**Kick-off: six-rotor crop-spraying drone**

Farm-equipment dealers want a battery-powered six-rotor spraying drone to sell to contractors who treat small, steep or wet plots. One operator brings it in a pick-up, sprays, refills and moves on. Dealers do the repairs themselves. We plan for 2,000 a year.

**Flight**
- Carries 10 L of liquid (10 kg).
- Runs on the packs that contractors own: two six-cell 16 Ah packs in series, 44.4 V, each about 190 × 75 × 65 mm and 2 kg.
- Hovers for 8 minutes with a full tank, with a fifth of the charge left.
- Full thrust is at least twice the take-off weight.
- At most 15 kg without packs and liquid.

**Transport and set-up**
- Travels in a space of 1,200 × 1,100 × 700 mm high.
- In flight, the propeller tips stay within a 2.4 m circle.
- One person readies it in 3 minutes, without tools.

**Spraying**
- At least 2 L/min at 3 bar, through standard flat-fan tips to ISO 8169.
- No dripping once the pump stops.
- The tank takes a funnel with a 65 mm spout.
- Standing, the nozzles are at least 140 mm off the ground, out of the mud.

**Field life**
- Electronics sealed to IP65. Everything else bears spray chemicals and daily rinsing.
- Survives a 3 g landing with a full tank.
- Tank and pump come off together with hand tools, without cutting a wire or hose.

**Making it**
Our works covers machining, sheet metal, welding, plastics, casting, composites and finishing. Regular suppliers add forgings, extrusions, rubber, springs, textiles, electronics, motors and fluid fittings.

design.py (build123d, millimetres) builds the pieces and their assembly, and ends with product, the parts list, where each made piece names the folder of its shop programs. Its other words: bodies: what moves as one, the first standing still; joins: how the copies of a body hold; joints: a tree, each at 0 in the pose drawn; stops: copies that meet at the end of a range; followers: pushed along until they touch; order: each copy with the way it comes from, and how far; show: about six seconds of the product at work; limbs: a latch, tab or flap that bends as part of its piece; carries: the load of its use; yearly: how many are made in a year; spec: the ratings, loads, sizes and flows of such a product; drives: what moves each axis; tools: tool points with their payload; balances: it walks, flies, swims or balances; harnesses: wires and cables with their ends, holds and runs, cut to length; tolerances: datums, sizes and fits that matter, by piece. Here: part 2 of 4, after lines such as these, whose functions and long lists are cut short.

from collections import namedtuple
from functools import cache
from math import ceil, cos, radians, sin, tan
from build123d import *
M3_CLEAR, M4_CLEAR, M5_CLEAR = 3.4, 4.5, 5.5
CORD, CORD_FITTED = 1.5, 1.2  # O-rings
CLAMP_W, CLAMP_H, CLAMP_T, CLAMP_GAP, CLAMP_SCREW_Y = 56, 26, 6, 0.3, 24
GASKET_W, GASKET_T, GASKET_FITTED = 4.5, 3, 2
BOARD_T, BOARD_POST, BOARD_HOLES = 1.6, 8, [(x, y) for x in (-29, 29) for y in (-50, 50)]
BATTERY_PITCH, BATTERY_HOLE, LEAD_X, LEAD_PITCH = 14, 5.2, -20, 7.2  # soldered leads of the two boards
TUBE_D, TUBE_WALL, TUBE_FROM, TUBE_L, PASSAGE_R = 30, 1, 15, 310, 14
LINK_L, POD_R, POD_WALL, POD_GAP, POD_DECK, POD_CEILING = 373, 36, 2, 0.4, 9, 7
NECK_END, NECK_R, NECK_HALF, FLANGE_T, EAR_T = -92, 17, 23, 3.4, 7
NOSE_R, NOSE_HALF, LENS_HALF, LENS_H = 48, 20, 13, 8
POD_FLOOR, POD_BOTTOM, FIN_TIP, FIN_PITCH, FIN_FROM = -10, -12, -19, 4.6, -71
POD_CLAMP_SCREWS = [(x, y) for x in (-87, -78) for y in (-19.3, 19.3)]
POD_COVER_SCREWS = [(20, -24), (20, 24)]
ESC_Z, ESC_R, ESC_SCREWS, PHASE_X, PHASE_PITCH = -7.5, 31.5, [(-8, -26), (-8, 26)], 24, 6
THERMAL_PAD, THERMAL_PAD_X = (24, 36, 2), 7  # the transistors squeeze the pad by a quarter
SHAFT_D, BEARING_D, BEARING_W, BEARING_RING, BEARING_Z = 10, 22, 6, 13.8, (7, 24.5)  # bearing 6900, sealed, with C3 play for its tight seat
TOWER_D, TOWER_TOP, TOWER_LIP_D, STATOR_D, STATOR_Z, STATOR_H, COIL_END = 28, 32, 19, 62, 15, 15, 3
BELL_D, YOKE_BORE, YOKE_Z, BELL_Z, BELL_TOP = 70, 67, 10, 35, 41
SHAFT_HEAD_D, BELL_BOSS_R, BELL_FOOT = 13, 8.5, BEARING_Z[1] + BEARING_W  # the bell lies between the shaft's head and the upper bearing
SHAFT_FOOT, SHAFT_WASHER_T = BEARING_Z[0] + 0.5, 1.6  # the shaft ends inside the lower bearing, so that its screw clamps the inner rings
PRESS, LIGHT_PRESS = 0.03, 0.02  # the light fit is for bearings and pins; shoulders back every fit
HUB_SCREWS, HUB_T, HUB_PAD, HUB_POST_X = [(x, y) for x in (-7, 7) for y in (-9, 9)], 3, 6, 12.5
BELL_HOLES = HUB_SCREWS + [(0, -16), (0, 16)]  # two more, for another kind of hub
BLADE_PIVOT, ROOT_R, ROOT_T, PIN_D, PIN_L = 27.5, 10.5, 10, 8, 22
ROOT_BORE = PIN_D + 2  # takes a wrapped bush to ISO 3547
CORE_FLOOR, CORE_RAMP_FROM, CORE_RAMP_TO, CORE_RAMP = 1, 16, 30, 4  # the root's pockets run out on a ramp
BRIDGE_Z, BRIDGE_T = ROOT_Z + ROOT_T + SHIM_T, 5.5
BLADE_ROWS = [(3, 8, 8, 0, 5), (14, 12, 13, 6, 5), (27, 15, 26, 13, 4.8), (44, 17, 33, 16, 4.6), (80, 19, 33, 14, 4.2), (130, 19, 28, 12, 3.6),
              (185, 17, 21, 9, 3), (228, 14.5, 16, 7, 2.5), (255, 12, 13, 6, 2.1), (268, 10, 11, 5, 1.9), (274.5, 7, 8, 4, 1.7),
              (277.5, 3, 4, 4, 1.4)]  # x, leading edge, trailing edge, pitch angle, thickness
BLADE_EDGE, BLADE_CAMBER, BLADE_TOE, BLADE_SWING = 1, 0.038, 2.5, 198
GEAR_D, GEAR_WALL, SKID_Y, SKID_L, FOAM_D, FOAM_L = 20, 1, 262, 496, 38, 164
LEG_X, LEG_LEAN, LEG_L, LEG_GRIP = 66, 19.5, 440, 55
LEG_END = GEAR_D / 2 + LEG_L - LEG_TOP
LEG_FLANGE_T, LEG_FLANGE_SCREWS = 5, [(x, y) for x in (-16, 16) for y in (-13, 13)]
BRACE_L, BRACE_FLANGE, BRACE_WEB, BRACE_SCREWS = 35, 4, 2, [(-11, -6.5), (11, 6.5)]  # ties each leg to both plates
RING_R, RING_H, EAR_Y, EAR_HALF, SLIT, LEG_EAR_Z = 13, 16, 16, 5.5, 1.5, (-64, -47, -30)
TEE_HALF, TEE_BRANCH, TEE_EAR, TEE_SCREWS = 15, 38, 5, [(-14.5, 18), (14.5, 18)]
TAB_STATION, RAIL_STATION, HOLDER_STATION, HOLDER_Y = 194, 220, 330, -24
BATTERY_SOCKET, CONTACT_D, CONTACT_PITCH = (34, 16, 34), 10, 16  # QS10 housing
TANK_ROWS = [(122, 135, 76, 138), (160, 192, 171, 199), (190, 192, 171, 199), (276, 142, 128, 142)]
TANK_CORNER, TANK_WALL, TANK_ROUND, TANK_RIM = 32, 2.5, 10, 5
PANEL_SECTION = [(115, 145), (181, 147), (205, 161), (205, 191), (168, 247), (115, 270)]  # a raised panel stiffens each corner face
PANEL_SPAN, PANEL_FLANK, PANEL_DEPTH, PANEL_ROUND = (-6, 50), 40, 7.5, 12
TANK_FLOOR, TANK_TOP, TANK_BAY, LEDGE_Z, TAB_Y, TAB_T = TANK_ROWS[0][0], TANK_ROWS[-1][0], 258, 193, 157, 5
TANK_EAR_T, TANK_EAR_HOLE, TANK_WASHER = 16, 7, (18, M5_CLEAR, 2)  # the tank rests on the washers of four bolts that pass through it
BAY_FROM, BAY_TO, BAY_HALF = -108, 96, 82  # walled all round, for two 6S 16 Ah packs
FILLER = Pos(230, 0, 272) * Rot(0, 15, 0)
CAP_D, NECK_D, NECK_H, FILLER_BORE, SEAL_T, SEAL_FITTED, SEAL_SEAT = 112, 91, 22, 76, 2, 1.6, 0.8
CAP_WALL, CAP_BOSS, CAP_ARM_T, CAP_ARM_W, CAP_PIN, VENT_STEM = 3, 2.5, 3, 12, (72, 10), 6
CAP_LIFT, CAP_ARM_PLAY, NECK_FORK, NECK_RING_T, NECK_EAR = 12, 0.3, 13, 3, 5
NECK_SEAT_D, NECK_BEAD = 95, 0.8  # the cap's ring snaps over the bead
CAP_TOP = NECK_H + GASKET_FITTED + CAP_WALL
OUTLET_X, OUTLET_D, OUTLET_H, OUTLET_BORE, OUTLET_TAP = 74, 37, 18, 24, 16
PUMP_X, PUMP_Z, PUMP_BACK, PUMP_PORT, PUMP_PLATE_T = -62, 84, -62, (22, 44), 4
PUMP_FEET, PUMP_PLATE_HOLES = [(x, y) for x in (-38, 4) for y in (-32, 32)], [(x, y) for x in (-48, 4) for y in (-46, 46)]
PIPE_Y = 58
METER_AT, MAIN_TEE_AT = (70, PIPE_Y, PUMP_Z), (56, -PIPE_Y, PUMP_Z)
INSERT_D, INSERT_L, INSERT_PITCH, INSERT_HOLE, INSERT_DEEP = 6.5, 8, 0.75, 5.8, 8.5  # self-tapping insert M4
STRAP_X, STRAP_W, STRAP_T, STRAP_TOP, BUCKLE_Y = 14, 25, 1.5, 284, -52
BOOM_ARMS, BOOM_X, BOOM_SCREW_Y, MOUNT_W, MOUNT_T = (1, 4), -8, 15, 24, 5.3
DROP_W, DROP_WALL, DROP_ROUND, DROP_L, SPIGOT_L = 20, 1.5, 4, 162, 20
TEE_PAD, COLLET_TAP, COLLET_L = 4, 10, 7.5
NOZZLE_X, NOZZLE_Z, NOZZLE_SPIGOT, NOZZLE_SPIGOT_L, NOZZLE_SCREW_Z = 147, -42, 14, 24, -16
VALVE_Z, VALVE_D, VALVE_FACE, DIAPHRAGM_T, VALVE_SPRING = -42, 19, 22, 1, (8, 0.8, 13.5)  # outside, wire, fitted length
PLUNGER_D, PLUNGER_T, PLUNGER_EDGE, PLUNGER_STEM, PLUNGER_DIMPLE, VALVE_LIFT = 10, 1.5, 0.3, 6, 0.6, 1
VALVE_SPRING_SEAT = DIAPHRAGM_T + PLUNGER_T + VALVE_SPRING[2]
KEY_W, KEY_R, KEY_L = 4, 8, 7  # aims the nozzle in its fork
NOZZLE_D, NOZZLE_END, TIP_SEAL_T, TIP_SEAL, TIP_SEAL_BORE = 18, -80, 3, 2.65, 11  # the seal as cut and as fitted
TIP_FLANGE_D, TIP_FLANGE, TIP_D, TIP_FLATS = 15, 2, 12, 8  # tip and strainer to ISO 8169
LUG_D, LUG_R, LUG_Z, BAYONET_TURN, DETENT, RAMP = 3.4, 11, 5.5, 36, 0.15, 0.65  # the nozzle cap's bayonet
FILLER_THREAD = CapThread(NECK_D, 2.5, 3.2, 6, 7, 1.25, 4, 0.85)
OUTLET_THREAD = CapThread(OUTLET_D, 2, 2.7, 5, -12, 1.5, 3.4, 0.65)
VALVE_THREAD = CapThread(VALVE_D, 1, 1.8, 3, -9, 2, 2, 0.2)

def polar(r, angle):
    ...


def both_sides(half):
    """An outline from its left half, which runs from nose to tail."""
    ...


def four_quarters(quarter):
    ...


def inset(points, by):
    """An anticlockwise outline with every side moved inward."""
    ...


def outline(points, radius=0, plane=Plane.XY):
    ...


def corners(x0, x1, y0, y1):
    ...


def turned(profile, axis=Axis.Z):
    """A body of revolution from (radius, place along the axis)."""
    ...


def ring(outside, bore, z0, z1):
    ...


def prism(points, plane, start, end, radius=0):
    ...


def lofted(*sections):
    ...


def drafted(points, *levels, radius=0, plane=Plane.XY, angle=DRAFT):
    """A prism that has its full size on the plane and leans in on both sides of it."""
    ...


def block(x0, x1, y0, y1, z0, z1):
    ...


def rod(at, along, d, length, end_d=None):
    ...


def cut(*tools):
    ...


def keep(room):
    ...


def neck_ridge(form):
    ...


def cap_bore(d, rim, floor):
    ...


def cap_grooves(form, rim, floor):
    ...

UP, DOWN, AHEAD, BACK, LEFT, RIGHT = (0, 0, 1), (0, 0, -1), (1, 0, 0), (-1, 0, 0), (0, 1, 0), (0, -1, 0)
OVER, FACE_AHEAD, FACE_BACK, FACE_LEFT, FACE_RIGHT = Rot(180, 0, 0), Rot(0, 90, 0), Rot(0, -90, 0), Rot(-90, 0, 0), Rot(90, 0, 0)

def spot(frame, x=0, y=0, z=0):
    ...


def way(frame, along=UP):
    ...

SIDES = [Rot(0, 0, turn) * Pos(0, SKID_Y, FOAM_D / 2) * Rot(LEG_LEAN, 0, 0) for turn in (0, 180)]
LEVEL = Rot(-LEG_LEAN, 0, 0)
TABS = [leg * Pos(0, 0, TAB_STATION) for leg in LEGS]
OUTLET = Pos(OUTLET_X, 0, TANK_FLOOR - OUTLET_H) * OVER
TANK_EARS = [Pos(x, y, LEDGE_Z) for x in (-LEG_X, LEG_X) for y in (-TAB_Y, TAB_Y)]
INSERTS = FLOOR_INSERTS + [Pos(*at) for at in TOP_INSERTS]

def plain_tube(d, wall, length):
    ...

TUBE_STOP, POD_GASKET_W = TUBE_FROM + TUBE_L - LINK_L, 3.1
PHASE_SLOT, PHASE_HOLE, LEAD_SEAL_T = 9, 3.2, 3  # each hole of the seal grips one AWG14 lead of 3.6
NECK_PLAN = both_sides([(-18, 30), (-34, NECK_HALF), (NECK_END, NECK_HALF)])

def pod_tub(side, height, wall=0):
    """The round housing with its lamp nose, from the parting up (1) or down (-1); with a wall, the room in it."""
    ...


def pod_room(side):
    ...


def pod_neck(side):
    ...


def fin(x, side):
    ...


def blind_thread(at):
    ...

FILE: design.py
def lens_notch():
    return drafted(corners(40, 60, -LENS_HALF - 0.3, LENS_HALF + 0.3), 0, -LENS_H)


def make_pod_cover(machined=True):
    boom_screws = [(BOOM_X, s * BOOM_SCREW_Y) for s in (-1, 1)]
    with BuildPart() as cover:
        add([fin(FIN_FROM + n * FIN_PITCH, -1) for n in range(23)])
        keep(turned([(0, 0), (POD_R - 0.5, 0), (POD_R - 1.4, FIN_TIP + 2), (POD_R - 4, FIN_TIP), (0, FIN_TIP)])
             + prism([(0.3 - NECK_HALF, 0), (0.8 - NECK_HALF, -9), (-11, FIN_TIP), (11, FIN_TIP), (NECK_HALF - 0.8, -9), (NECK_HALF - 0.3, 0)],
                     Plane.YZ, NECK_END, -20))
        cut([rod((x, y, POD_BOTTOM), DOWN, 11, 8, 12) for x, y in POD_COVER_SCREWS])
        add([pod_neck(-1), pod_tub(-1, -POD_BOTTOM), drafted(corners(NECK_END, -74, -NECK_HALF, NECK_HALF), 0, -EAR_T)])
        add([rod((x, y, FIN_TIP), UP, 7.6, 7, 8.2) for x, y in boom_screws])
        cut(pod_room(-1), lens_notch())
        add([rod((x, y, 0), DOWN, 7, 1 - POD_FLOOR, 8) for x, y in POD_COVER_SCREWS])
        cut([rod((x, y, 0), DOWN, M3_CLEAR + 0.6, -POD_BOTTOM, M3_CLEAR) for x, y in POD_COVER_SCREWS])
        split(bisect_by=Plane.XY.offset(-POD_GAP), keep=Keep.BOTTOM)
        if machined:
            cut([rod((x, y, 0), DOWN, 3, EAR_T) for x, y in POD_CLAMP_SCREWS])
            cut(*[blind_thread((x, y, FIN_TIP)) for x, y in boom_screws])
    return cover.part


def make_pod_gasket():
    lip = TUBE_D / 2 - 0.2  # the inner edges press on the tube and on its O-ring
    with BuildPart() as gasket:
        for wall, mode in ((0, Mode.ADD), (POD_GASKET_W, Mode.SUBTRACT)):
            with BuildSketch():
                Circle(NOSE_R - wall)
                Polygon(*corners(0, 60, wall - NOSE_HALF, NOSE_HALF - wall), align=None, mode=Mode.INTERSECT)
                Circle(POD_R - wall)
                Polygon(*(corners(NECK_END, 0, -lip, lip) if wall else NECK_PLAN), align=None)
                if wall:
                    with Locations(*POD_COVER_SCREWS):  # an ear seals each screw
                        Circle(4.8, mode=Mode.SUBTRACT)
            extrude(amount=1, mode=mode)
        with Locations(*POD_COVER_SCREWS, *POD_CLAMP_SCREWS):
            Hole(3.2 / 2)
    return gasket.part


def make_lead_seal():
    with BuildPart() as seal:
        with BuildSketch():
            SlotCenterToCenter(2 * PHASE_PITCH, PHASE_SLOT + 0.6, rotation=90)
            with GridLocations(0, PHASE_PITCH, 1, 3):
                Circle(PHASE_HOLE / 2, mode=Mode.SUBTRACT)
        extrude(amount=LEAD_SEAL_T)
    return seal.part


def make_lamp_lens():
    with BuildPart() as lens:
        add(turned([(NOSE_R - 2, -POD_GAP), (NOSE_R + 1, -POD_GAP), (NOSE_R + 0.8, -LENS_H), (NOSE_R - 1.8, -LENS_H)]))
        keep(drafted(corners(30, 60, -LENS_HALF - 0.2, LENS_HALF + 0.2), 0, -LENS_H))
    return lens.part


def make_speed_controller():
    with BuildPart() as board:
        with BuildSketch() as shape:
            Circle(ESC_R)
            Polygon(*corners(0, 42, -9, 9), align=None)
            with Locations(*POD_COVER_SCREWS):
                Circle(5, mode=Mode.SUBTRACT)
            fillet(shape.vertices().filter_by_position(Axis.X, 5, 50), 1.5)
        extrude(amount=BOARD_T)
        with Locations(*ESC_SCREWS):
            Hole(3.2 / 2)
        with Locations((LEAD_X, -LEAD_PITCH / 2), (LEAD_X, LEAD_PITCH / 2)):
            Hole(3 / 2)
        with Locations(*[(PHASE_X, n * PHASE_PITCH) for n in (-1, 0, 1)]):
            Hole(2.15 / 2)
    return board.part


def make_thermal_pad():
    with BuildPart() as pad:
        with BuildSketch():
            RectangleRounded(THERMAL_PAD[0], THERMAL_PAD[1], 2)
        extrude(amount=THERMAL_PAD[2])
    return pad.part


def make_stator():
    slots, back_r, shoe_r = 24, 19, STATOR_D / 2 - 1.2
    with BuildPart() as stator:
        with BuildSketch(Plane.XY.offset(STATOR_Z)):
            Circle(STATOR_D / 2)
            Circle(shoe_r, mode=Mode.SUBTRACT)
            with PolarLocations(shoe_r, slots, 180 / slots):
                Rectangle(5, 1.8, mode=Mode.SUBTRACT)
            Circle(back_r)
            Circle(TOWER_D / 2 + 0.03, mode=Mode.SUBTRACT)
        extrude(amount=STATOR_H)
        with BuildSketch(Plane.XY.offset(STATOR_Z - COIL_END)):
            with PolarLocations(0, slots):
                Polygon((back_r - 0.5, -2), (shoe_r + 0.1, -2.9), (shoe_r + 0.1, 2.9), (back_r - 0.5, 2), align=None)
        extrude(amount=STATOR_H + 2 * COIL_END)
    return stator.part


def make_magnet_ring():
    poles, air_gap, r, bore = 28, 0.4, BELL_D / 2, YOKE_BORE / 2
    with BuildPart() as yoke:
        add(turned([(bore, YOKE_Z), (r - 0.4, YOKE_Z), (r, YOKE_Z + 0.4), (r, BELL_Z - 0.6), (r - 0.6, BELL_Z), (bore, BELL_Z)]))
        with BuildSketch(Plane.XY.offset(STATOR_Z)):
            with PolarLocations(0, poles):
                Polygon(*corners(STATOR_D / 2 + air_gap, bore + 0.1, -2.8, 2.8), align=None)
        extrude(amount=STATOR_H)
    return yoke.part


BELL_LIP_Z, BELL_LIP_R, BOND = BELL_Z - 3.5, 32, 0.08
BELL_CROWN = [(17, BELL_TOP), (30, BELL_TOP - 1.5), (BELL_D / 2, BELL_TOP - 3.5)]
BELL_SPIGOT = [(YOKE_BORE / 2 - 0.4, BELL_LIP_Z), ((YOKE_BORE - BOND) / 2, BELL_LIP_Z + 0.8), ((YOKE_BORE - BOND) / 2, BELL_Z),
               (BELL_D / 2 - 0.5, BELL_Z), (BELL_D / 2, BELL_Z + 0.5)]
BELL_BOSS = [(BEARING_RING / 2 - 0.4, BELL_FOOT), (BELL_BOSS_R, BELL_LIP_Z)]  # it bears on the inner ring only
BELL_LEAD_IN = 0.4


def make_bell():
    r = SHAFT_D / 2
    with BuildPart() as bell:
        add(turned([(r, BELL_FOOT), *BELL_BOSS, (BELL_BOSS_R, BELL_Z), (BELL_LIP_R, BELL_Z), (BELL_LIP_R, BELL_LIP_Z), *BELL_SPIGOT,
                    *reversed(BELL_CROWN), (r + BELL_LEAD_IN, BELL_TOP), (r, BELL_TOP - BELL_LEAD_IN)]))
        with Locations(*BELL_HOLES):
            Hole(3 / 2, 2 * BELL_TOP)
    return bell.part


SHAFT_TOP, SHAFT_TAP, SHAFT_DRILL = BELL_TOP + HUB_T, 9, 11


def shaft_profile(stock=0):
    """From the lower end to the head, which takes the bell's lift and centres the hub; the stock is for grinding."""
    journal, seat, head, foot = SHAFT_D / 2 + stock, (SHAFT_D + PRESS) / 2 + stock, SHAFT_HEAD_D / 2 - 0.02, SHAFT_FOOT
    return [(journal - 0.5, foot), (journal, foot + 0.5), (journal, BELL_FOOT), (seat, BELL_FOOT + 0.5), (seat, BELL_TOP), (head, BELL_TOP),
            (head, SHAFT_TOP - 0.5), (head - 0.5, SHAFT_TOP)]


def make_rotor_shaft():
    with BuildPart() as shaft:
        add(turned([(0, SHAFT_FOOT), *shaft_profile(), (0, SHAFT_TOP)]))
        cut(rod((0, 0, SHAFT_FOOT), UP, 4, SHAFT_TAP), rod((0, 0, SHAFT_FOOT), UP, 3.3, SHAFT_DRILL))
    return shaft.part


SPACER_D, SPACER_BORE, SPACER_L = BEARING_D - 0.2, 19, BEARING_Z[1] - BEARING_Z[0] - BEARING_W
INNER_SPACER_D, INNER_SPACER_BORE, SPACER_LEAD_IN = 13, SHAFT_D + 0.2, 0.3
SPACER_COLLAR_D, SPACER_COLLAR_W = SPACER_BORE - 0.8, 2  # centres the inner spacer in the outer one until the shaft is in


def make_bearing_spacer():
    return washer(SPACER_D, SPACER_BORE, SPACER_L)


def make_inner_spacer():
    """Stands between the bearings' inner rings, so that neither the press nor the shaft's end screw loads the balls."""
    with BuildPart() as spacer:
        add(ring(INNER_SPACER_D, INNER_SPACER_BORE, 0, SPACER_L))
        chamfer(spacer.edges().filter_by(GeomType.CIRCLE).group_by(SortBy.RADIUS)[0], SPACER_LEAD_IN)
        add(ring(SPACER_COLLAR_D, INNER_SPACER_D, (SPACER_L - SPACER_COLLAR_W) / 2, (SPACER_L + SPACER_COLLAR_W) / 2))
    return spacer.part


HUB_HALF, HUB_SPINE, HUB_STOCK, PIN_SEAT_D, PIN_SEAT = 13, 5, 0.3, PIN_D + 0.05, PIN_L - BRIDGE_Z + 0.2


def make_propeller_hub(drilled=True):
    stock = 0 if drilled else HUB_STOCK
    with BuildPart() as body:
        with BuildSketch() as plan:
            SlotCenterToCenter(2 * BLADE_PIVOT, 2 * ROOT_R - 3)
            Polygon(*four_quarters([(20, 7), (10, HUB_HALF)]), align=None)
            fillet(plan.vertices().filter_by_position(Axis.X, -11, 11), 4)
        extrude(amount=HUB_T)
        for s in (-1, 1):
            add(rod((s * BLADE_PIVOT, 0, 0), UP, 2 * ROOT_R, HUB_PAD + stock, 2 * ROOT_R - 0.4))
            add(drafted(corners(*sorted((s * (HUB_POST_X - 1.5), s * BLADE_PIVOT)), -7.5, 7.5), 0, HUB_SPINE, radius=2, angle=3))
            add(drafted(corners(s * HUB_POST_X - 4, s * HUB_POST_X + 4, -5, 5), 0, BRIDGE_Z + stock, radius=3))
        with Locations(*HUB_SCREWS):
            Hole(M3_CLEAR / 2)
        if drilled:
            Hole(SHAFT_HEAD_D / 2)
            with GridLocations(2 * BLADE_PIVOT, 0, 2, 1):
                Hole((PIN_D - LIGHT_PRESS) / 2)
            with GridLocations(2 * HUB_POST_X, 0, 2, 1):
                Hole(3 / 2)
    return body.part


def bridge_holes():
    return ([rod((x, 0, 0), UP, M3_CLEAR + 0.6, BRIDGE_T, M3_CLEAR) for x in (-HUB_POST_X, 0, HUB_POST_X)]
            + [rod((x, 0, 0), UP, PIN_D - 0.6, PIN_SEAT, PIN_D - 1.1) for x in (-BLADE_PIVOT, BLADE_PIVOT)])


def make_hub_bridge(drilled=True):
    plate = 3
    with BuildPart() as bridge:
        with BuildSketch() as plan:
            with GridLocations(2 * BLADE_PIVOT - 10, 0, 2, 1):
                SlotCenterToCenter(10, 2 * ROOT_R)
            Rectangle(2 * BLADE_PIVOT, 12)
            fillet(plan.vertices().filter_by_position(Axis.X, -12, 12), 4)
        extrude(amount=plate)
        with BuildSketch(Plane.XY.offset(plate)):
            SlotCenterToCenter(2 * BLADE_PIVOT, 12)
        extrude(amount=BRIDGE_T - plate, taper=12)
        cut(bridge_holes())
        if drilled:
            cut([rod((x, 0, 0), UP, PIN_SEAT_D, PIN_SEAT) for x in (-BLADE_PIVOT, BLADE_PIVOT)])
    return bridge.part


def blade_section(x, lead, trail, pitch, thickness):
    slope, edge, camber = tan(radians(pitch)), BLADE_EDGE / 2, BLADE_CAMBER * (lead + trail) * min(1, x / 80)
    nose, tail, middle = (lead, lead * slope), (-trail, -trail * slope), (lead - trail) / 2
    crest = middle + (lead + trail) / 10
    with BuildSketch(Plane.YZ.offset(x)) as section:
        with BuildLine():
            for s in (1, -1):
                Spline((nose[0], nose[1] + s * edge), (crest, crest * slope + camber + s * thickness / 2), (tail[0], tail[1] + s * edge))
            for y, z in (nose, tail):
                Line((y, z - edge), (y, z + edge))
        make_face()
    return section.sketch


@cache
def blade_wing():
    sections = [blade_section(*row) for row in BLADE_ROWS]
    with BuildPart() as wing:
        loft(sections)
    return wing.part


def make_blade_ccw(reamed=True):
    with BuildPart() as wing:
        with BuildSketch():  # the root runs out in a pointed pad
            Circle(ROOT_R)
            Polygon((0, -ROOT_R), (12, 0.5 - ROOT_R), (24, -6.5), (38, 1), (24, 7.5), (12, ROOT_R - 0.5), (0, ROOT_R), align=None)
        extrude(amount=ROOT_T / 2, both=True, taper=1)
        for s, run_out in ((-1, 1.5), (1, 3.2)):
            cut(prism([(ROOT_R + 0.5, s * ROOT_T / 2), (40, s * ROOT_T / 2), (40, run_out)], Plane.XZ, -12, 12))
        add(blade_wing())
        pockets = [[(x, s * y) for x, y in ((5.2, 3.8), (13, 3.7), (28, 0.6), (28, 3.7), (13, 7), (5.2, 7))][::s] for s in (-1, 1)]
        ramp = prism([(CORE_RAMP_FROM, CORE_FLOOR), (CORE_RAMP_TO, CORE_FLOOR), (CORE_RAMP_TO, CORE_FLOOR - CORE_RAMP)], Plane.XZ, -ROOT_R, ROOT_R)
        cut([drafted(pocket, 0, ROOT_T / 2 + CORE_FLOOR, radius=1.2, plane=Plane.XY.offset(-ROOT_T / 2), angle=3) - ramp
             for pocket in [corners(8, 15.5, -1.6, 1.6), *pockets]])  # the pad is cored from below
        cut(rod((0, 0, -ROOT_T), UP, ROOT_BORE, 2 * ROOT_T) if reamed
            else [rod((0, 0, 0), along, ROOT_BORE - 0.6, ROOT_T / 2, ROOT_BORE - 0.4) for along in (UP, DOWN)])
    return wing.part


def make_blade_cw(reamed=True):
    other_hand = make_blade_ccw(reamed)
    with BuildPart() as wing:
        mirror(other_hand, about=Plane.XZ)
    return wing.part


# ---------------------------------------------------------------- landing gear

def make_leg():
    return plain_tube(GEAR_D, GEAR_WALL, LEG_L)


def make_skid():
    return plain_tube(GEAR_D, GEAR_WALL, SKID_L)


RAIL_L = 2 * LEG_X - GEAR_D


def make_tank_rail():
    return plain_tube(GEAR_D, GEAR_WALL, RAIL_L)


FOAM_WALL = (FOAM_D - GEAR_D + 1) / 2


def make_skid_sleeve():
    return plain_tube(FOAM_D, FOAM_WALL, FOAM_L)


LEG_MOUTH, LEG_EAR_L, LEG_SLIT_L = LEG_END - LEG_GRIP, 30, 48
LEG_FLANGE_HOLES = [(spot(LEVEL, *at), way(LEVEL, DOWN), 3, LEG_FLANGE_T + 1) for at in LEG_FLANGE_SCREWS]


def leg_socket_core():
    slit = drafted(corners(-1.5, 1.5, 0, EAR_Y + 7), 0, LEG_SLIT_L, plane=Plane.XY.offset(LEG_MOUTH), angle=0.8)
    return rod((0, 0, LEG_MOUTH), UP, GEAR_D - 0.5, -LEG_MOUTH, GEAR_D - 2.5) - LEVEL * block(-20, 20, -20, 20, -LEG_FLANGE_T, 20) + slit


def make_leg_socket(drilled=True):
    flange = [(-20, 0), (-20, 0.5 - LEG_FLANGE_T), (0, -LEG_FLANGE_T), (20, 0.5 - LEG_FLANGE_T), (20, 0)]
    with BuildPart() as socket:
        add(LEVEL * (prism(flange, Plane.XZ, -20, 20) & prism(both_sides([(20, 15), (18, 17), (0, 17.5), (-18, 17), (-20, 15)]), Plane.XY,
                                                              -LEG_FLANGE_T, 0)))
        add(turned([(0, LEG_MOUTH), (GEAR_D / 2, LEG_MOUTH), (12.2, LEG_MOUTH + 0.5), (12.2, 10), (0, 10)]))
        for z0, z1, r in ((LEG_MOUTH + 1, LEG_MOUTH + LEG_EAR_L, 2), (LEG_EAR_Z[2] - 4.5, LEG_EAR_Z[2] + 4.5, 4)):
            add(drafted(corners(5, EAR_Y + 5, z0, z1), -EAR_HALF, 0, EAR_HALF, radius=r, plane=Plane.YZ, angle=2))
        add(prism([(0, -4), (-17, -9), (-11, -50), (0, -50)], Plane.YZ, -1.5, 1.5))
        split(bisect_by=Plane(LEVEL), keep=Keep.BOTTOM)
        cut(leg_socket_core())
        if drilled:
            cut(turned([(0, LEG_MOUTH), (GEAR_D / 2, LEG_MOUTH), (GEAR_D / 2, LEG_END), (0, LEG_END + 6)]), [rod(*hole) for hole in LEG_FLANGE_HOLES])
            for z in LEG_EAR_Z:
                cut(rod((0, EAR_Y, z), AHEAD, M3_CLEAR, EAR_HALF), rod((0, EAR_Y, z), BACK, 3, EAR_HALF))
    return socket.part


BRACE_HALF = [(20, -CLAMP_H), (20, BRACE_FLANGE - CLAMP_H), (BRACE_WEB / 2 + 1.5, BRACE_FLANGE - CLAMP_H), (BRACE_WEB / 2, BRACE_FLANGE + 1.5 - CLAMP_H),
              (BRACE_WEB / 2, CLAMP_H - BRACE_FLANGE - 1.5), (BRACE_WEB / 2 + 1.5, CLAMP_H - BRACE_FLANGE), (10.5, CLAMP_H - BRACE_FLANGE), (10.5, CLAMP_H)]
BRACE_SECTION = BRACE_HALF + [(-y, z) for y, z in reversed(BRACE_HALF)]
BRACE_FOOT_HOLES = [((y, x, -CLAMP_H), UP, M3_CLEAR, BRACE_FLANGE + 2) for x, y in LEG_FLANGE_SCREWS]
BRACE_TOP_HOLES = [((x, y, CLAMP_H), DOWN, 3, BRACE_FLANGE) for x, y in BRACE_SCREWS]


def make_leg_brace():
    with BuildPart() as brace:
        extrude(outline(BRACE_SECTION, plane=Plane.YZ), BRACE_L / 2, both=True)
        cut([rod(*hole) for hole in BRACE_FOOT_HOLES + BRACE_TOP_HOLES])
    return brace.part


def make_tee_clamp():
    r = GEAR_D / 2
    with BuildPart() as tee:
        add(turned([(0, -TEE_HALF), (r, -TEE_HALF), (RING_R, 0.5 - TEE_HALF), (RING_R, TEE_HALF - 0.5), (r, TEE_HALF), (0, TEE_HALF)], Axis.X))
        add(FACE_LEFT * turned([(0, 0), (RING_R - 0.2, 0), (RING_R - 0.2, TEE_BRANCH - 0.5), (r, TEE_BRANCH), (0, TEE_BRANCH)]))
        add(drafted([(-13, 8), (13, 8), (19.5, 14), (19.5, 22), (11, 32), (-11, 32), (-19.5, 22), (-19.5, 14)], -TEE_EAR, 0, TEE_EAR, radius=3))
        cut(*tee_bores(), [rod((x, y, s * TEE_EAR), (0, 0, s), 6.6, 8, 7.2) for x, y in TEE_SCREWS for s in (-1, 1)])
        with Locations(*TEE_SCREWS):
            Hole(M3_CLEAR / 2)
    return tee.part


def tee_bores():
    """The bore that runs through, and the branch with its slit."""
    through = rod((-TEE_HALF, 0, 0), AHEAD, GEAR_D, 60) + block(-TEE_HALF, 60 - TEE_HALF, 0, GEAR_D / 2 + 0.5, -2.5, 2.5)
    return through, rod((0, 6, 0), LEFT, GEAR_D, TEE_BRANCH - 6) + block(-21, 21, 6, TEE_BRANCH, -SLIT / 2, SLIT / 2)


def ring_bore():
    """The bore and the slit of a ring that clamps a leg."""
    return rod((0, 0, -RING_H / 2), UP, GEAR_D, RING_H) + block(-SLIT / 2, SLIT / 2, 0, EAR_Y + 6, -RING_H / 2, RING_H / 2)


def leg_ring():
    with BuildPart() as clamp:
        Cylinder(RING_R, RING_H)
        chamfer(clamp.edges().filter_by(GeomType.CIRCLE), 1)
        add(prism(corners(5, EAR_Y + 5, -6, 6), Plane.YZ, -EAR_HALF, EAR_HALF, 4))
        cut(rod((-EAR_HALF, EAR_Y, 0), AHEAD, M3_CLEAR, 2 * EAR_HALF))
    return clamp.part


TAB_SEAT = TABS[0].inverse() * Pos(LEG_X, TAB_Y, LEDGE_Z)


def make_tank_tab(drilled=True):
    half, flat = 7.5, NUTS[5][0] / 2 + 0.15
    with BuildPart() as tab:
        add(leg_ring())
        channel = [(flat + 3, TAB_T), (flat + 3, TAB_T + 3), (flat, TAB_T + 3), (flat, TAB_T), (-flat, TAB_T), (-flat, TAB_T + 3)]  # keeps the nut from turning
        add(TAB_SEAT * prism([(-7, 0), (30, 0), (30, TAB_T), *channel, (-7, TAB_T + 3)], Plane.YZ, -half, half))
        add(TAB_SEAT * prism([(6, TAB_T - 1), (27, TAB_T - 1), (27, TAB_T + 7), (23, TAB_T + 6)], Plane.YZ, -1.5, 1.5))
        cut(rod((0, 0, -RING_H), UP, GEAR_D, 2 * RING_H), ring_bore())
        if drilled:
            cut(rod(spot(TAB_SEAT), way(TAB_SEAT), M5_CLEAR, TAB_T))
    return tab.part


def make_plug_holder():
    _, width, height = BATTERY_SOCKET
    window = corners(HOLDER_Y - width / 2, HOLDER_Y + width / 2, -height / 2, height / 2)
    with BuildPart() as holder:
        add(leg_ring())
        add(block(-3, 3, HOLDER_Y, -GEAR_D / 2, -6, 6))
        extrude(outline(inset(window, -2.5), 2, Plane.YZ), 7, both=True)
        extrude(outline(window, plane=Plane.YZ), 7, both=True, mode=Mode.SUBTRACT)
        cut(ring_bore())
    return holder.part


def make_battery_socket():
    length, width, height = BATTERY_SOCKET
    with BuildPart() as socket:
        Box(length, width, height)
        cut(block(length / 2 - 10, length / 2, 1 - width / 2, width / 2 - 1, 1 - height / 2, height / 2 - 1))
        add([rod((0, 0, s * CONTACT_PITCH / 2), AHEAD, CONTACT_D, length / 2 - 1) for s in (-1, 1)])
    return socket.part


# ---------------------------------------------------------------- tank and pump

def tank_section(z, length, width, corner, less):
    c, s = polar(1, TANK_CORNER)
    quarter = [(length, (corner - length * c) / s), ((corner - width * s) / c, width)]
    return outline(inset(four_quarters(quarter), less), 24 - less, Plane.XY.offset(z))


def tank_hollow(plan, floor, top, lean, wall):
    """A hollow in the tank's skin, wider toward its top; with a wall, the bulge that it makes inside."""
    spreads = {z: wall / cos(radians(lean)) + (z - floor) * tan(radians(lean)) for z in (floor - wall, top)}
    sections = [outline(inset(plan, -by), 12 + by, Plane.XY.offset(z)) for z, by in spreads.items()]
    with BuildPart() as hollow:
        loft(sections, ruled=True)
        fillet(hollow.edges().group_by(Axis.Z)[0], 3 + wall)
    return hollow.part


def tank_hollows(wall):
    """Two grooves that drain the battery bay through its rear wall, the bay, a ledge on each side, and the pockets under the ledges."""
    sides = (TAB_Y - 12, 200), (-200, 12 - TAB_Y)
    return ([tank_hollow(corners(-200, 76, y - 13, y + 13), TANK_BAY - 6, TANK_TOP + 6, 20, wall) for y in (-44, 44)],
            [tank_hollow(corners(BAY_FROM, BAY_TO, -BAY_HALF, BAY_HALF), TANK_BAY, TANK_TOP + 5, 30, wall)],
            [tank_hollow(corners(-LEG_X - 16, LEG_X + 16, *side), LEDGE_Z, TANK_TOP, 8, wall) for side in sides],
            [OVER * tank_hollow(corners(x - 14, x + 14, *side), TANK_EAR_T - LEDGE_Z, -TANK_FLOOR, 8, wall) for x in (-LEG_X, LEG_X) for side in sides])

def corner_panels(wall):
    (start, end), edge, run = PANEL_SPAN, wall * tan(radians(PANEL_FLANK / 2)), PANEL_DEPTH / tan(radians(PANEL_FLANK))
    stations = [(start + edge - run, PANEL_DEPTH), (start + edge, 0), (end - edge, 0), (end - edge + run, PANEL_DEPTH)]
    sections = [outline(inset(PANEL_SECTION, wall + sunk), PANEL_ROUND - wall - sunk, Plane.XZ.offset(-y)) for y, sunk in stations]
    with BuildPart() as panels:
        add(Rot(0, 0, TANK_CORNER) * lofted(*sections))
        mirror(about=Plane.XZ)
        mirror(about=Plane.YZ)
    return panels.part


@cache
def tank_form(wall=0):
    """The tank's outside, or with a wall the room in it."""
    shifts = [(1, 0.3), (0.6, 1), (-0.3, 1), (-1, 0.55)]  # how far each row moves up and in, in walls
    sections = [tank_section(z + up * wall, *sizes, inward * wall) for (z, *sizes), (up, inward) in zip(TANK_ROWS, shifts)]
    nose_half, nose_x = 68, 225
    with BuildPart() as nose:
        with BuildSketch(Plane.XY.offset(TANK_FLOOR)):
            with Locations((nose_x - 100, 0)):
                SlotCenterToCenter(200, 2 * (nose_half - wall))
        extrude(amount=200)
        keep(prism(inset([(100, 152), (188, 152), (330, 238), (232, 267), (100, 267)], wall), Plane.XZ, -100, 100))
        fillet([e for e in nose.edges() if e.center().X > 110 and not (e.geom_type == GeomType.LINE and abs(e.tangent_at().Z) > 0.99)],
               TANK_ROUND - 2 - wall)
    with BuildPart() as form:
        loft(sections, ruled=True)
        fillet(form.edges().filter_by(lambda e: e.bounding_box().size.Z < 0.01), TANK_ROUND - wall)
        add(corner_panels(wall))
        for hollows in tank_hollows(wall):
            cut(hollows)
            fillet(form.edges(Select.NEW), TANK_RIM - wall)
        add(nose.part)
        neck, spout, shoulder, seat = NECK_D / 2 - 0.9 * wall, OUTLET_D / 2 - 0.9 * wall, CAP_D / 2 + 6 - wall, NECK_SEAT_D / 2 - wall
        bead = [(seat, -wall / 2), (seat - 0.1, 1.5),
                (seat - 1.2, 2.3)] if wall else [(seat, NECK_RING_T + 0.2), (seat + NECK_BEAD, NECK_RING_T + 0.2), (seat, CAP_RIM - 0.5)]
        add(FILLER * turned([(0, -30), (shoulder, -30), (shoulder, -2 - wall / 2), (shoulder - 2 + wall / 2, -wall), (seat + wall / 2, -wall), *bead,
                             (neck, CAP_RIM - 0.5 - wall / 3), (neck, NECK_H - 1 - wall), (neck - 1, NECK_H - wall), (0, NECK_H - wall)]))
        add(OUTLET * turned([(0, -wall), (spout - 0.5, -wall), (spout, -0.5 - wall), (spout, 3 - OUTLET_H - 0.8 * wall),
                             (spout + 9, -6 - OUTLET_H - 0.8 * wall), (0, -6 - OUTLET_H - 0.8 * wall)]))
        for frame, thread_form in () if wall else ((FILLER, FILLER_THREAD), (OUTLET, OUTLET_THREAD)):
            for turn in neck_ridge(thread_form):
                add(frame * turn)
        bore = TANK_EAR_HOLE / 2 + wall
        mouths = [(bore + 1.3, 1), (bore + 1.3, -wall), (bore + 0.3, -wall - 1),
                  (bore, wall + 1 - TANK_EAR_T), (bore + 1, wall - TANK_EAR_T), (bore + 1, -1 - TANK_EAR_T)]
        cut([at * turned([(0, 1), *mouths, (0, -1 - TANK_EAR_T)]) for at in TANK_EARS])
        r = INSERT_HOLE / 2 + wall
        pocket = turned([(0, -INSERT_DEEP - wall), (r - 0.6 * wall - 0.01, -INSERT_DEEP - wall), (r, 0.01 - INSERT_DEEP - 0.4 * wall), (r, 0),
                         (0, 0)]) if wall else rod((0, 0, 0), DOWN, INSERT_HOLE, INSERT_DEEP)
        cut([at * pocket for at in INSERTS])
    return form.part


TANK_OPENINGS = [(spot(FILLER, z=NECK_H + 0.2), way(FILLER, DOWN), FILLER_BORE, 5), (spot(OUTLET), UP, OUTLET_BORE, 5)]


def make_tank():
    with BuildPart() as tank:
        add(tank_form())
        cut(tank_form(TANK_WALL) + [rod(*opening) for opening in TANK_OPENINGS])
    return tank.part


def filler_cap_room():
    """The threaded collar's bore, and the hollow between that collar and the lobed skirt."""
    floor, collar, skirt = CAP_TOP - CAP_WALL, NECK_D / 2 + 5.4, CAP_D / 2
    return [cap_bore(NECK_D + 2 * FILLER_THREAD.play, CAP_RIM, floor),
            turned([(collar, CAP_RIM), (skirt + 0.3, CAP_RIM), (skirt, floor), (collar + 0.3, floor)])]


CAP_RIM, KNOB_R, KNOB_H, VENT_TAPER, VENT_L = 5, 11.5, 4.5, 0.03, 9


def make_filler_cap(threaded=True):
    r, lobes, panels = CAP_D / 2 + CAP_WALL, 8, 3
    with BuildPart() as cap:
        add(turned([(0, CAP_RIM), (r + 2.8, CAP_RIM), (r + 2.3, CAP_TOP - 5), (r + 0.5, CAP_TOP - 1.5), (r - 3, CAP_TOP), (15, CAP_TOP),
                    (13, CAP_TOP + CAP_BOSS), (0, CAP_TOP + CAP_BOSS)]))
        cut([rod((*polar(r + 39.2, 360 * (n + 0.5) / lobes), CAP_RIM), UP, 79, CAP_TOP, 80.4) for n in range(lobes)])
        with BuildSketch(Plane.XY.offset(CAP_TOP)):
            Circle(r - 9)
            Circle(18, mode=Mode.SUBTRACT)
            with PolarLocations(0, panels):
                Polygon((0, -4), (r, -22), (r, 22), (0, 4), align=None, mode=Mode.SUBTRACT)
        extrude(amount=-1.2, mode=Mode.SUBTRACT)
        cut(filler_cap_room(), rod((0, 0, CAP_TOP + CAP_BOSS), DOWN, VENT_STEM, 10, VENT_STEM - 10 * VENT_TAPER))
        if threaded:
            cut(*cap_grooves(FILLER_THREAD, CAP_RIM, CAP_TOP - CAP_WALL))
    return cap.part


def make_filler_seal():
    return washer(NECK_D + 2 * FILLER_THREAD.play + 0.3, FILLER_BORE, GASKET_T)


def make_vent_knob():
    stem, length = VENT_STEM / 2 + 0.04, VENT_L
    with BuildPart() as knob:
        add(turned([(1.3, -length), (stem - 0.5, -length), (stem - (length - 0.6 - CAP_ARM_T) * VENT_TAPER / 2, 0.6 - length),
                    (stem + CAP_ARM_T * VENT_TAPER / 2, 0),
                    (KNOB_R, 0), (KNOB_R - 0.3, KNOB_H - 1), (KNOB_R - 1.5, KNOB_H), (0.9, KNOB_H)]))
    return knob.part


def make_vent_valve():
    with BuildPart() as valve:
        add(turned([(0.7, 4), (1.3, 4), (1.4, 0), (2.5, 0), (2.5, -1), (1.9, -1), (1.1, -5), (0.7, -5)]))
    return valve.part


def make_neck_ring(drilled=True):
    (x, z), half = CAP_PIN, NECK_FORK / 2
    with BuildPart() as collar:
        add([ring(CAP_D + 10, NECK_SEAT_D, 0, NECK_RING_T), block(CAP_D / 2, x - 5, -half - NECK_EAR, half + NECK_EAR, 0, NECK_RING_T)])
        for y in (half, -half - NECK_EAR):
            ear = prism([(x - 6, 0), (x + 4.5, 0), (x + 4.2, z + 2.5), (x + 2, z + 4.5), (x - 3, z + 4.5), (x - 5.5, z + 2)], Plane.XZ, -20, 20)
            add(ear & drafted(corners(x - 9, x + 9, y, y + NECK_EAR), 0, z + 6, angle=0.7))
        if drilled:
            cut(rod((x, -20, z), LEFT, M3_CLEAR, 40))
    return collar.part


def make_cap_arm(drilled=True):
    x, z = CAP_PIN
    level, t = CAP_TOP + CAP_BOSS, CAP_ARM_T
    with BuildPart() as bow:
        with BuildSketch(Plane.XZ) as side:
            Polygon((-8, level), (x, level), (x, z), (x + t, z), (x + t, level + t), (-8, level + t), align=None)
            fillet(side.vertices().sort_by_distance((x, level))[0], 17)
            fillet(side.vertices().sort_by_distance((x + t, level + t))[0], 17 + t)
            with Locations((x, z - CAP_LIFT / 2)):  # the slot lets the arm rise with the cap
                SlotCenterToCenter(CAP_LIFT, 8.4, rotation=90)
                SlotCenterToCenter(CAP_LIFT, M3_CLEAR, rotation=90, mode=Mode.SUBTRACT)
        extrude(amount=CAP_ARM_W / 2, both=True, taper=1)
        if drilled:
            Hole(VENT_STEM / 2 + 0.2, 2 * level)
    return bow.part


def fluted_cap(bore, rim, floor, r, top, flutes):
    """A cap with its mouth at z = rim and its floor at z = floor."""
    with BuildPart() as cap:
        add(turned([(0, rim), (r + 0.4, rim), (r, floor + top - 1), (r - 1, floor + top), (0, floor + top)]))
        add([rod((*polar(r, 360 * (n + 0.5) / flutes), rim), UP, 3.6, floor + top - 1.5 - rim, 2.2) for n in range(flutes)])
        cut(cap_bore(bore, rim, floor))
    return cap.part


STRAINER_FLANGE, OUTLET_CAP_RIM, OUTLET_BOSS = 1, -14, 9
OUTLET_CAP_FLOOR, STRAINER_D = SEAL_FITTED, OUTLET_BORE + 4  # the strainer's flange lies inside the seal


def make_outlet_cap(drilled=True):
    with BuildPart() as cap:
        add(fluted_cap(OUTLET_D + 2 * OUTLET_THREAD.play, OUTLET_CAP_RIM, OUTLET_CAP_FLOOR, 23.2, CAP_WALL, 12))
        if drilled:
            cut(*cap_grooves(OUTLET_THREAD, OUTLET_CAP_RIM, OUTLET_CAP_FLOOR))
        add(rod((0, 0, OUTLET_CAP_FLOOR), UP, 24, OUTLET_BOSS, 23))
        cut(rod((0, 0, OUTLET_CAP_FLOOR), UP, OUTLET_TAP, OUTLET_BOSS) if drilled else rod((0, 0, OUTLET_CAP_FLOOR), UP, 14, OUTLET_BOSS - 2.5, 13.5))
    return cap.part


def make_outlet_seal():
    return washer(OUTLET_D + 2 * OUTLET_THREAD.play + 0.3, STRAINER_D + 1.5, SEAL_T)


def make_outlet_strainer():
    r = OUTLET_BORE / 2 - 0.5
    with BuildPart() as strainer:
        add(turned([(0, -36), (r - 2, -36), (r, 0), (STRAINER_D / 2, 0), (STRAINER_D / 2, STRAINER_FLANGE), (r - 1, STRAINER_FLANGE), (r - 3, -35),
                    (0, -35)]))
        with Locations((0, 0, -17)):
            with PolarLocations(r, 12):
                Box(8, 0.8, 28, mode=Mode.SUBTRACT)
    return strainer.part


def push_fitting(*ports):
    """Push-in hose ports (way, hose diameter, length) that meet at the origin."""
    with BuildPart() as fitting:
        Sphere(max(hose for _, hose, _ in ports) / 2 + 2.4)
        for along, hose, length in ports:
            r = hose / 2
            add(Plane((0, 0, 0), z_dir=along).location * turned([(0, 0), (r + 1.5, 0), (r + 2, length / 3), (r + 3.5, length / 2),
                                                                 (r + 3.5, length - 3), (r + 1.5, length - 3),
                                                                  (r + 1.5, length - 1.5), (r + 3, length - 1.5), (r + 3, length), (0, length)]))
    return fitting.part


ELBOW_L, ELBOW_RISE, TEE_PORT, BOOM_TEE_PORT, METER_HALF, METER_DEEP, LUG_T = 24, 13, 24, 20, 26, 12, PUMP_PLATE_T


def make_outlet_elbow():
    with BuildPart() as elbow:
        add([push_fitting((AHEAD, 12, ELBOW_L)), rod((0, 0, 0), DOWN, 13, ELBOW_RISE), rod((0, 0, -ELBOW_RISE), DOWN, OUTLET_TAP, 9)])
        with BuildSketch(Plane.XY.offset(-ELBOW_RISE)):
            RegularPolygon(11, 6, major_radius=False)
        extrude(amount=3.5)
        cut(ring(OUTLET_TAP + 4, OUTLET_TAP, -ELBOW_RISE, CORD_FITTED - ELBOW_RISE))
        cut(rod((0, 0, 3), DOWN, 9, 40), rod((0, 0, 0), AHEAD, 8, ELBOW_L))
    return elbow.part


def make_pump_elbow():
    stem = PIPE_Y - PUMP_PORT[1] + 10
    with BuildPart() as elbow:
        add([push_fitting((AHEAD, 12, ELBOW_L)), rod((0, 0, 0), DOWN, 12, stem)])
        cut(rod((0, 0, 3), DOWN, 9, 40), rod((0, 0, 0), AHEAD, 8, ELBOW_L))
    return elbow.part


def make_main_tee():
    top = TANK_FLOOR - MAIN_TEE_AT[2]
    with BuildPart() as tee:
        add(push_fitting((BACK, 12, TEE_PORT), (LEFT, 8, TEE_PORT), (RIGHT, 8, TEE_PORT)))
        add([block(-3, 3, -3, 3, 0, top), prism(corners(-4, 22, -6, 6), Plane.XY, top - LUG_T, top, 3)])
        cut(rod((3, 0, 0), BACK, 8, 40), rod((0, -TEE_PORT, 0), LEFT, 5, 2 * TEE_PORT), rod((16, 0, top), DOWN, M4_CLEAR, LUG_T))
    return tee.part


def make_boom_tee():
    with BuildPart() as tee:
        add(push_fitting((UP, 8, BOOM_TEE_PORT), (AHEAD, 6, BOOM_TEE_PORT), (BACK, 6, BOOM_TEE_PORT)))
        add(prism(corners(-4, 4, -15, 0), Plane.XZ, 3, 8, 2))
        cut(rod((0, 0, -2), UP, 5, 40), rod((-BOOM_TEE_PORT, 0, 0), AHEAD, 3.6, 2 * BOOM_TEE_PORT), rod((0, 0, -11), RIGHT, 3.2, 10))
    return tee.part


def make_flow_meter():
    top = TANK_FLOOR - METER_AT[2]
    with BuildPart() as meter:
        add(turned([(0, -METER_DEEP), (14, -METER_DEEP), (17, 3 - METER_DEEP), (17, 14), (8, 17), (8, top), (0, top)]))
        add([rod((-METER_HALF, 0, 0), AHEAD, 16, 2 * METER_HALF), prism(corners(-6, 6, -30, 0), Plane.XY, top - LUG_T, top, 3)])
        cut(rod((-METER_HALF, 0, 0), AHEAD, 8, 2 * METER_HALF), rod((0, -24, top), DOWN, M4_CLEAR, LUG_T))
    return meter.part


def pump_rotor_form(play=0):
    """Motor bell, shaft and eccentric."""
    return (rod((-54 - play, 0, 0), AHEAD, 42 + 2 * play, 28 + 2 * play) + rod((-58 - play / 10, 0, 0), AHEAD, 6 + play / 10, 62 + play / 5)
            + (rod((-12, 0, 1.5), AHEAD, 19, 8) if not play else rod((-12 - play, 0, 0), AHEAD, 24, 8 + 2 * play)))


PUMP_FOOT_T = 2.5


def make_pump():
    top = TANK_FLOOR - PUMP_PLATE_T - PUMP_Z
    with BuildPart() as pump:
        add(turned([(0, PUMP_BACK), (23, PUMP_BACK), (25, PUMP_BACK + 2), (25, -20), (26, -20), (26, 8), (0, 8)], Axis.X))
        add([prism(corners(-27, 27, -26, 26), Plane.YZ, 8, 36, 8), prism(corners(-17, 17, -16, 16), Plane.YZ, 36, 56, 4)])
        add(rod((PUMP_PORT[0], -PUMP_PORT[1], 0), LEFT, 17, 2 * PUMP_PORT[1]))
        for x in sorted({x for x, _ in PUMP_FEET}):
            add([block(x - 4, x + 4, -20, 20, 0, top), block(x - 4, x + 4, -37, 37, top - PUMP_FOOT_T, top)])
        cut(pump_rotor_form(0.5), rod((PUMP_PORT[0], -PUMP_PORT[1], 0), LEFT, 9, 2 * PUMP_PORT[1]))
        cut([rod((PUMP_PORT[0], s * PUMP_PORT[1], 0), (0, -s, 0), 12, 10) for s in (-1, 1)],
            [rod((x, y, top), DOWN, M3_CLEAR, 4) for x, y in PUMP_FEET])
    return pump.part


def make_pump_rotor():
    with BuildPart() as runner:
        add(pump_rotor_form())
    return runner.part


def make_pump_plate(drilled=True):
    with BuildPart() as plate:
        extrude(outline(corners(-56, 12, -54, 54), 6), PUMP_PLATE_T)
        extrude(outline(corners(-30, -4, -36, 36), 6), PUMP_PLATE_T, mode=Mode.SUBTRACT)
        with Locations(*PUMP_PLATE_HOLES):
            Hole(M4_CLEAR / 2)
        if drilled:
            with Locations(*PUMP_FEET):
                Hole(3 / 2)
    return plate.part


def make_battery_strap():
    _, y, z = spot(SIDES[0], z=RAIL_STATION)
    r = GEAR_D / 2
    path = [(y - 1, z + r + STRAP_T / 2), (132, TANK_TOP + 5), (60, STRAP_TOP)]
    with BuildPart() as strap:
        with BuildSketch(Plane.YZ):
            with BuildLine():
                FilletPolyline(*path, *[(-u, v) for u, v in reversed(path)], radius=40)
                offset(amount=STRAP_T / 2)
            make_face()
            with Locations((-y, z), (y, z)):
                Circle(r + STRAP_T)
                Circle(r, mode=Mode.SUBTRACT)
        extrude(amount=STRAP_W / 2, both=True)
        with BuildSketch(Plane((0, BUCKLE_Y, STRAP_TOP))):
            RectangleRounded(STRAP_W + 6, 12, 3)
            Rectangle(STRAP_W, 6, mode=Mode.SUBTRACT)
        extrude(amount=2, both=True)
    return strap.part


# ---------------------------------------------------------------- spray boom

def make_drop_tube():
    with BuildPart() as tube:
        with BuildSketch():
            RectangleRounded(DROP_W, DROP_W, DROP_ROUND)
            RectangleRounded(DROP_W - 2 * DROP_WALL, DROP_W - 2 * DROP_WALL, DROP_ROUND - DROP_WALL, mode=Mode.SUBTRACT)
        extrude(amount=DROP_L)
    return tube.part


def boom_spigot():
    half = DROP_W / 2 - DROP_WALL - 0.05
    return drafted(corners(-half, half, -half, half), 0, SPIGOT_L, radius=3, angle=0.6)


def spigot_core(depth):
    return drafted(corners(-6, 6, -6, 6), 0, -depth, radius=2, plane=Plane.XY.offset(SPIGOT_L), angle=1)


def make_boom_mount():
    with BuildPart() as mount:
        with BuildSketch():
            RectangleRounded(24, 2 * BOOM_SCREW_Y + 10, 8)
        extrude(amount=-MOUNT_T)
        add(boom_spigot())
        cut(spigot_core(SPIGOT_L + MOUNT_T - 2.5))
        with GridLocations(0, 2 * BOOM_SCREW_Y, 1, 2):
            Hole(M3_CLEAR / 2)
    return mount.part


FORK_ROWS = [(DROP_W / 2, 10, -3, -27), (NOZZLE_X - 6, 6.5, -42, -56)]  # x, half width, top, bottom
FORK_WALL, FORK_RING, FORK_BOSS = 2.5, 20, 15.2


def fork_channel(side, below=4):
    """The open underside of one arm."""
    sections = []
    for x, half, top, bottom in FORK_ROWS:
        y = half - FORK_WALL
        sections.append(outline([(-y, bottom), (-y, bottom - below), (y, bottom - below), (y, bottom), (y - 0.5, top - 4), (y - 2, top - FORK_WALL),
                                 (2 - y, top - FORK_WALL), (0.5 - y, top - 4)], plane=Plane.YZ.offset(side * x)))
    ends = sorted((side * (DROP_W / 2 - 0.2), side * (NOZZLE_X - FORK_RING / 2 - 1)))
    return lofted(*sections) & drafted(corners(*ends, -20, 20), 0, 70, plane=Plane.XY.offset(-70), angle=1)


def fork_hollow():
    half = DROP_W / 2 - FORK_WALL - 1
    return drafted(corners(-half - 1, half + 1, -half, half), 0, -80, radius=2, plane=Plane.XY.offset(-FORK_WALL), angle=-1)


def nozzle_seat(side):
    """The bore for a nozzle's spigot, with the way for its key."""
    keyway = drafted(corners(-KEY_W / 2 - 0.15, KEY_W / 2 + 0.15, -KEY_R - 0.3, 0), 0, KEY_L + 0.5, plane=Plane.XY.offset(-NOZZLE_SPIGOT_L), angle=0.6)
    return Pos(side * NOZZLE_X, 0, NOZZLE_Z) * (rod((0, 0, 3), DOWN, NOZZLE_SPIGOT + 0.2, 60) + keyway)


def make_nozzle_fork():
    half, low = DROP_W / 2, FORK_ROWS[0][3]
    with BuildPart() as yoke:
        add(prism(corners(-half, half, -half, half), Plane.XY, low, 0, DROP_ROUND))
        add(boom_spigot())
        for s in (-1, 1):
            rows = [(5, *FORK_ROWS[0][1:]), *FORK_ROWS]
            add(lofted(*[outline([(-y, bottom), (y, bottom), (y, top - 3), (y - 3, top), (3 - y, top), (-y, top - 3)], plane=Plane.YZ.offset(s * x))
                         for x, y, top, bottom in rows]))
            add(Pos(s * NOZZLE_X, 0, NOZZLE_Z) * turned([(0, -NOZZLE_SPIGOT_L), (FORK_RING / 2, -NOZZLE_SPIGOT_L), (FORK_RING / 2, 2),
                                                         (FORK_RING / 2 - 1, 3), (0, 3)]))
            add(rod((s * NOZZLE_X, 0, NOZZLE_Z + NOZZLE_SCREW_Z), LEFT, 8.6, FORK_BOSS, 8))
            cut(fork_channel(s), nozzle_seat(s), rod((s * NOZZLE_X, 0, NOZZLE_Z + NOZZLE_SCREW_Z), LEFT, 2.4, FORK_BOSS))
        add(rod((0, half, -21), LEFT, 7, TEE_PAD, 6.7))
        cut(spigot_core(SPIGOT_L), fork_hollow(), rod((0, 0, -21), LEFT, 2.4, half + TEE_PAD))
    return yoke.part


VALVE_CAP_RIM, VALVE_CAP_FLOOR = -10, 0.8


def nozzle_passages(tapped=False):
    """Inlet, drip valve and outlet. The inlet opens round the valve's seat, the outlet starts inside it."""
    r, seat = COLLET_TAP / 2, TIP_FLANGE_D / 2 + 0.1
    port = [(r, 0), (r, -9), (r - 0.5, -9), (r - 0.5, -11)] if tapped else [(r - 0.7, 0), (r - 0.9, -11)]
    inlet = turned([(0, 0), *port, (3.6, -11.5), (3.2, VALVE_Z + 5.5), (0, VALVE_Z + 5.5)])
    outlet = turned([(0, NOZZLE_END), (seat, NOZZLE_END), (seat, NOZZLE_END + STRAINER_FLANGE), (5.6, NOZZLE_END + STRAINER_FLANGE),
                     (5.2, VALVE_Z - 12), (3.1, VALVE_Z - 10), (2.8, VALVE_Z - 0.5), (0, VALVE_Z - 0.5)])
    valve = Pos(0, -VALVE_FACE, VALVE_Z) * FACE_LEFT
    gallery = turned([(4.2, 0), (7.5, 0), (7.1, VALVE_FACE + 2.5), (4.6, VALVE_FACE + 2.5)]) - drafted(corners(-4.3, 4.3, 0, 12), 0, 17.5 - 40,
                                                                                                       plane=Plane.XY.offset(40), angle=1)
    return inlet, valve * (gallery + rod((0, 0, 0), UP, 5.4, VALVE_FACE + 3, 4.8) + rod((0, 0, 0), DOWN, 15, 1)), outlet


def make_nozzle_body(tapped=True):
    r, spigot = NOZZLE_D / 2 - 0.12, NOZZLE_SPIGOT / 2
    groove = [(spigot, NOZZLE_SCREW_Z + 1.3), (spigot - 1.8, NOZZLE_SCREW_Z + 0.6), (spigot - 1.8, NOZZLE_SCREW_Z - 0.6),
              (spigot, NOZZLE_SCREW_Z - 1.3)]
    with BuildPart() as body:
        add(turned([(0, 0), (spigot - 0.5, 0), (spigot, -0.5), *groove, (spigot, -NOZZLE_SPIGOT_L), (r - 0.7, -NOZZLE_SPIGOT_L), (r - 0.7, -28),
                    (r - 1.6, -29), (r - 1.6, -52), (r - 0.7, -55), (r - 0.7, -63), (12.5, -64), (12.5, -66), (r, -67),
                    (r, NOZZLE_END + 0.6), (r - 0.2, NOZZLE_END), (0, NOZZLE_END)]))
        add(prism([(0, -NOZZLE_SPIGOT_L), (0, KEY_L - NOZZLE_SPIGOT_L), (1 - KEY_R, KEY_L - NOZZLE_SPIGOT_L), (-KEY_R, KEY_L - 1 - NOZZLE_SPIGOT_L),
                   (-KEY_R, -NOZZLE_SPIGOT_L)], Plane.YZ, -KEY_W / 2, KEY_W / 2))
        add([prism([(-12, -64), (12, -64), (8, -57), (-8, -57)], plane, -0.9, 0.9) for plane in (Plane.XZ, Plane.YZ)])
        add(rod((0, -6, VALVE_Z), RIGHT, VALVE_D, VALVE_FACE - 6))
        add(rod((0, -VALVE_FACE - VALVE_CAP_RIM, VALVE_Z), LEFT, VALVE_D + 4, 2))  # the cap seats here, which sets the diaphragm's squeeze
        add(rod((0, -6, VALVE_Z), LEFT, VALVE_D, 11, VALVE_D - 1))
        add(rod((0, -LUG_R, NOZZLE_END + LUG_Z), LEFT, LUG_D, 2 * LUG_R))
        add(rod((0, 5, VALVE_Z), LEFT, VALVE_D - 1, 1, 6))
        for turn in neck_ridge(VALVE_THREAD):
            add(Pos(0, -VALVE_FACE, VALVE_Z) * FACE_RIGHT * turn)
        cut(*nozzle_passages(tapped))
    return body.part


def make_nozzle_collet():
    with BuildPart() as collet:
        add(turned([(2, -COLLET_L), (COLLET_TAP / 2, -COLLET_L), (COLLET_TAP / 2, 0), (6.4, 0), (6.4, 2), (2, 2)]))
    return collet.part


def make_valve_cap(threaded=True):
    seat = VALVE_SPRING_SEAT
    with BuildPart() as cap:
        add(fluted_cap(VALVE_D + 2 * VALVE_THREAD.play, VALVE_CAP_RIM, VALVE_CAP_FLOOR, 12.8, CAP_WALL, 8))
        if threaded:
            cut(*cap_grooves(VALVE_THREAD, VALVE_CAP_RIM, VALVE_CAP_FLOOR))
        add(rod((0, 0, VALVE_CAP_FLOOR), UP, 16, seat + 2, 14))
        cut(rod((0, 0, 0), UP, 11, seat, VALVE_SPRING[0] + 1))
        cut(rod((0, 0, VALVE_CAP_FLOOR), UP, 15, 1.5, 13))  # room for the diaphragm to lift
    return cap.part


def make_valve_diaphragm():
    with BuildPart() as diaphragm:
        with BuildSketch():
            Circle(VALVE_D / 2 + VALVE_THREAD.play + 0.15)
        extrude(amount=DIAPHRAGM_T)
    return diaphragm.part


def make_valve_plunger():
    """The head presses the diaphragm on the whole seat; the stem guides the spring and ends the lift."""
    head, stem, end = PLUNGER_D / 2, PLUNGER_STEM / 2, PLUNGER_T + VALVE_SPRING[2] - VALVE_LIFT
    with BuildPart() as plunger:
        add(turned([(0, 0), (head - PLUNGER_EDGE, 0), (head, PLUNGER_EDGE), (head - 0.05, PLUNGER_T), (stem, PLUNGER_T), (stem - 0.25, end), (0, end)]))
        cut(rod((0, 0, end), DOWN, 3, end - PLUNGER_T - PLUNGER_DIMPLE, 2.6))
        cut(rod((0, 0, 0), UP, 3.6, PLUNGER_DIMPLE, 3))  # sinks the gate
    return plunger.part


def make_valve_spring():
    return plain_tube(*VALVE_SPRING)


NOZZLE_CAP_RIM, NOZZLE_CAP_WALL, WING_R, NOZZLE_CAP_FLOOR = -10, 2.5, 20, TIP_SEAL + TIP_FLANGE


def bayonet_window():
    """The track of the lug on the left: a ramp draws the cap on, and the seal presses the lug into the hollow at its end."""
    r, entry = LUG_D / 2 + 0.1, LUG_R * sin(radians(BAYONET_TURN)) + LUG_D / 4
    crest, roof = DETENT - LUG_Z - LUG_D / 2, r + 0.45 - LUG_Z
    track = prism([(0, crest), (1.2, crest), (entry - 3, crest - RAMP), (entry, crest - RAMP), (entry, roof), (0, roof)], Plane.XZ, -30, -2)
    return track + [rod((0, 2, z), LEFT, 2 * r, 28) for z in (0.1 - LUG_Z, roof - r)]


def bayonet_entry():
    return Rot(0, 0, -BAYONET_TURN) * drafted(corners(-2.1, 2.1, 5, LUG_R + 0.35), 0, LUG_D / 2 + 0.55 - LUG_Z - NOZZLE_CAP_RIM,
                                              plane=Plane.XY.offset(NOZZLE_CAP_RIM))


def tip_outline(play=0):
    """The tip's body, whose two flats lie along the fan."""
    with BuildSketch() as flats:
        Circle(TIP_D / 2 + play)
        Rectangle(2 * TIP_D, TIP_FLATS + 2 * play, mode=Mode.INTERSECT)
    return flats.sketch


def make_nozzle_cap():
    with BuildPart() as cap:
        add(fluted_cap(NOZZLE_D, NOZZLE_CAP_RIM, TIP_SEAL, 12.5, TIP_FLANGE + NOZZLE_CAP_WALL, 10))
        for x0, x1 in ((-WING_R, -11), (11, WING_R)):
            add(drafted(corners(x0, x1, -1.8, 1.8), 0, 15, radius=1.4, plane=Plane.XY.offset(NOZZLE_CAP_RIM)))
        cut(*[Rot(0, 0, turn) * room for room in (bayonet_window(), bayonet_entry()) for turn in (0, 180)])
        cut(cap_bore(TIP_FLANGE_D + 0.2, TIP_SEAL, NOZZLE_CAP_FLOOR))
        extrude(tip_outline(0.1), NOZZLE_CAP_FLOOR + NOZZLE_CAP_WALL, mode=Mode.SUBTRACT)
    return cap.part


def make_tip_seal():
    return washer(NOZZLE_D + 0.3, TIP_SEAL_BORE, TIP_SEAL_T)
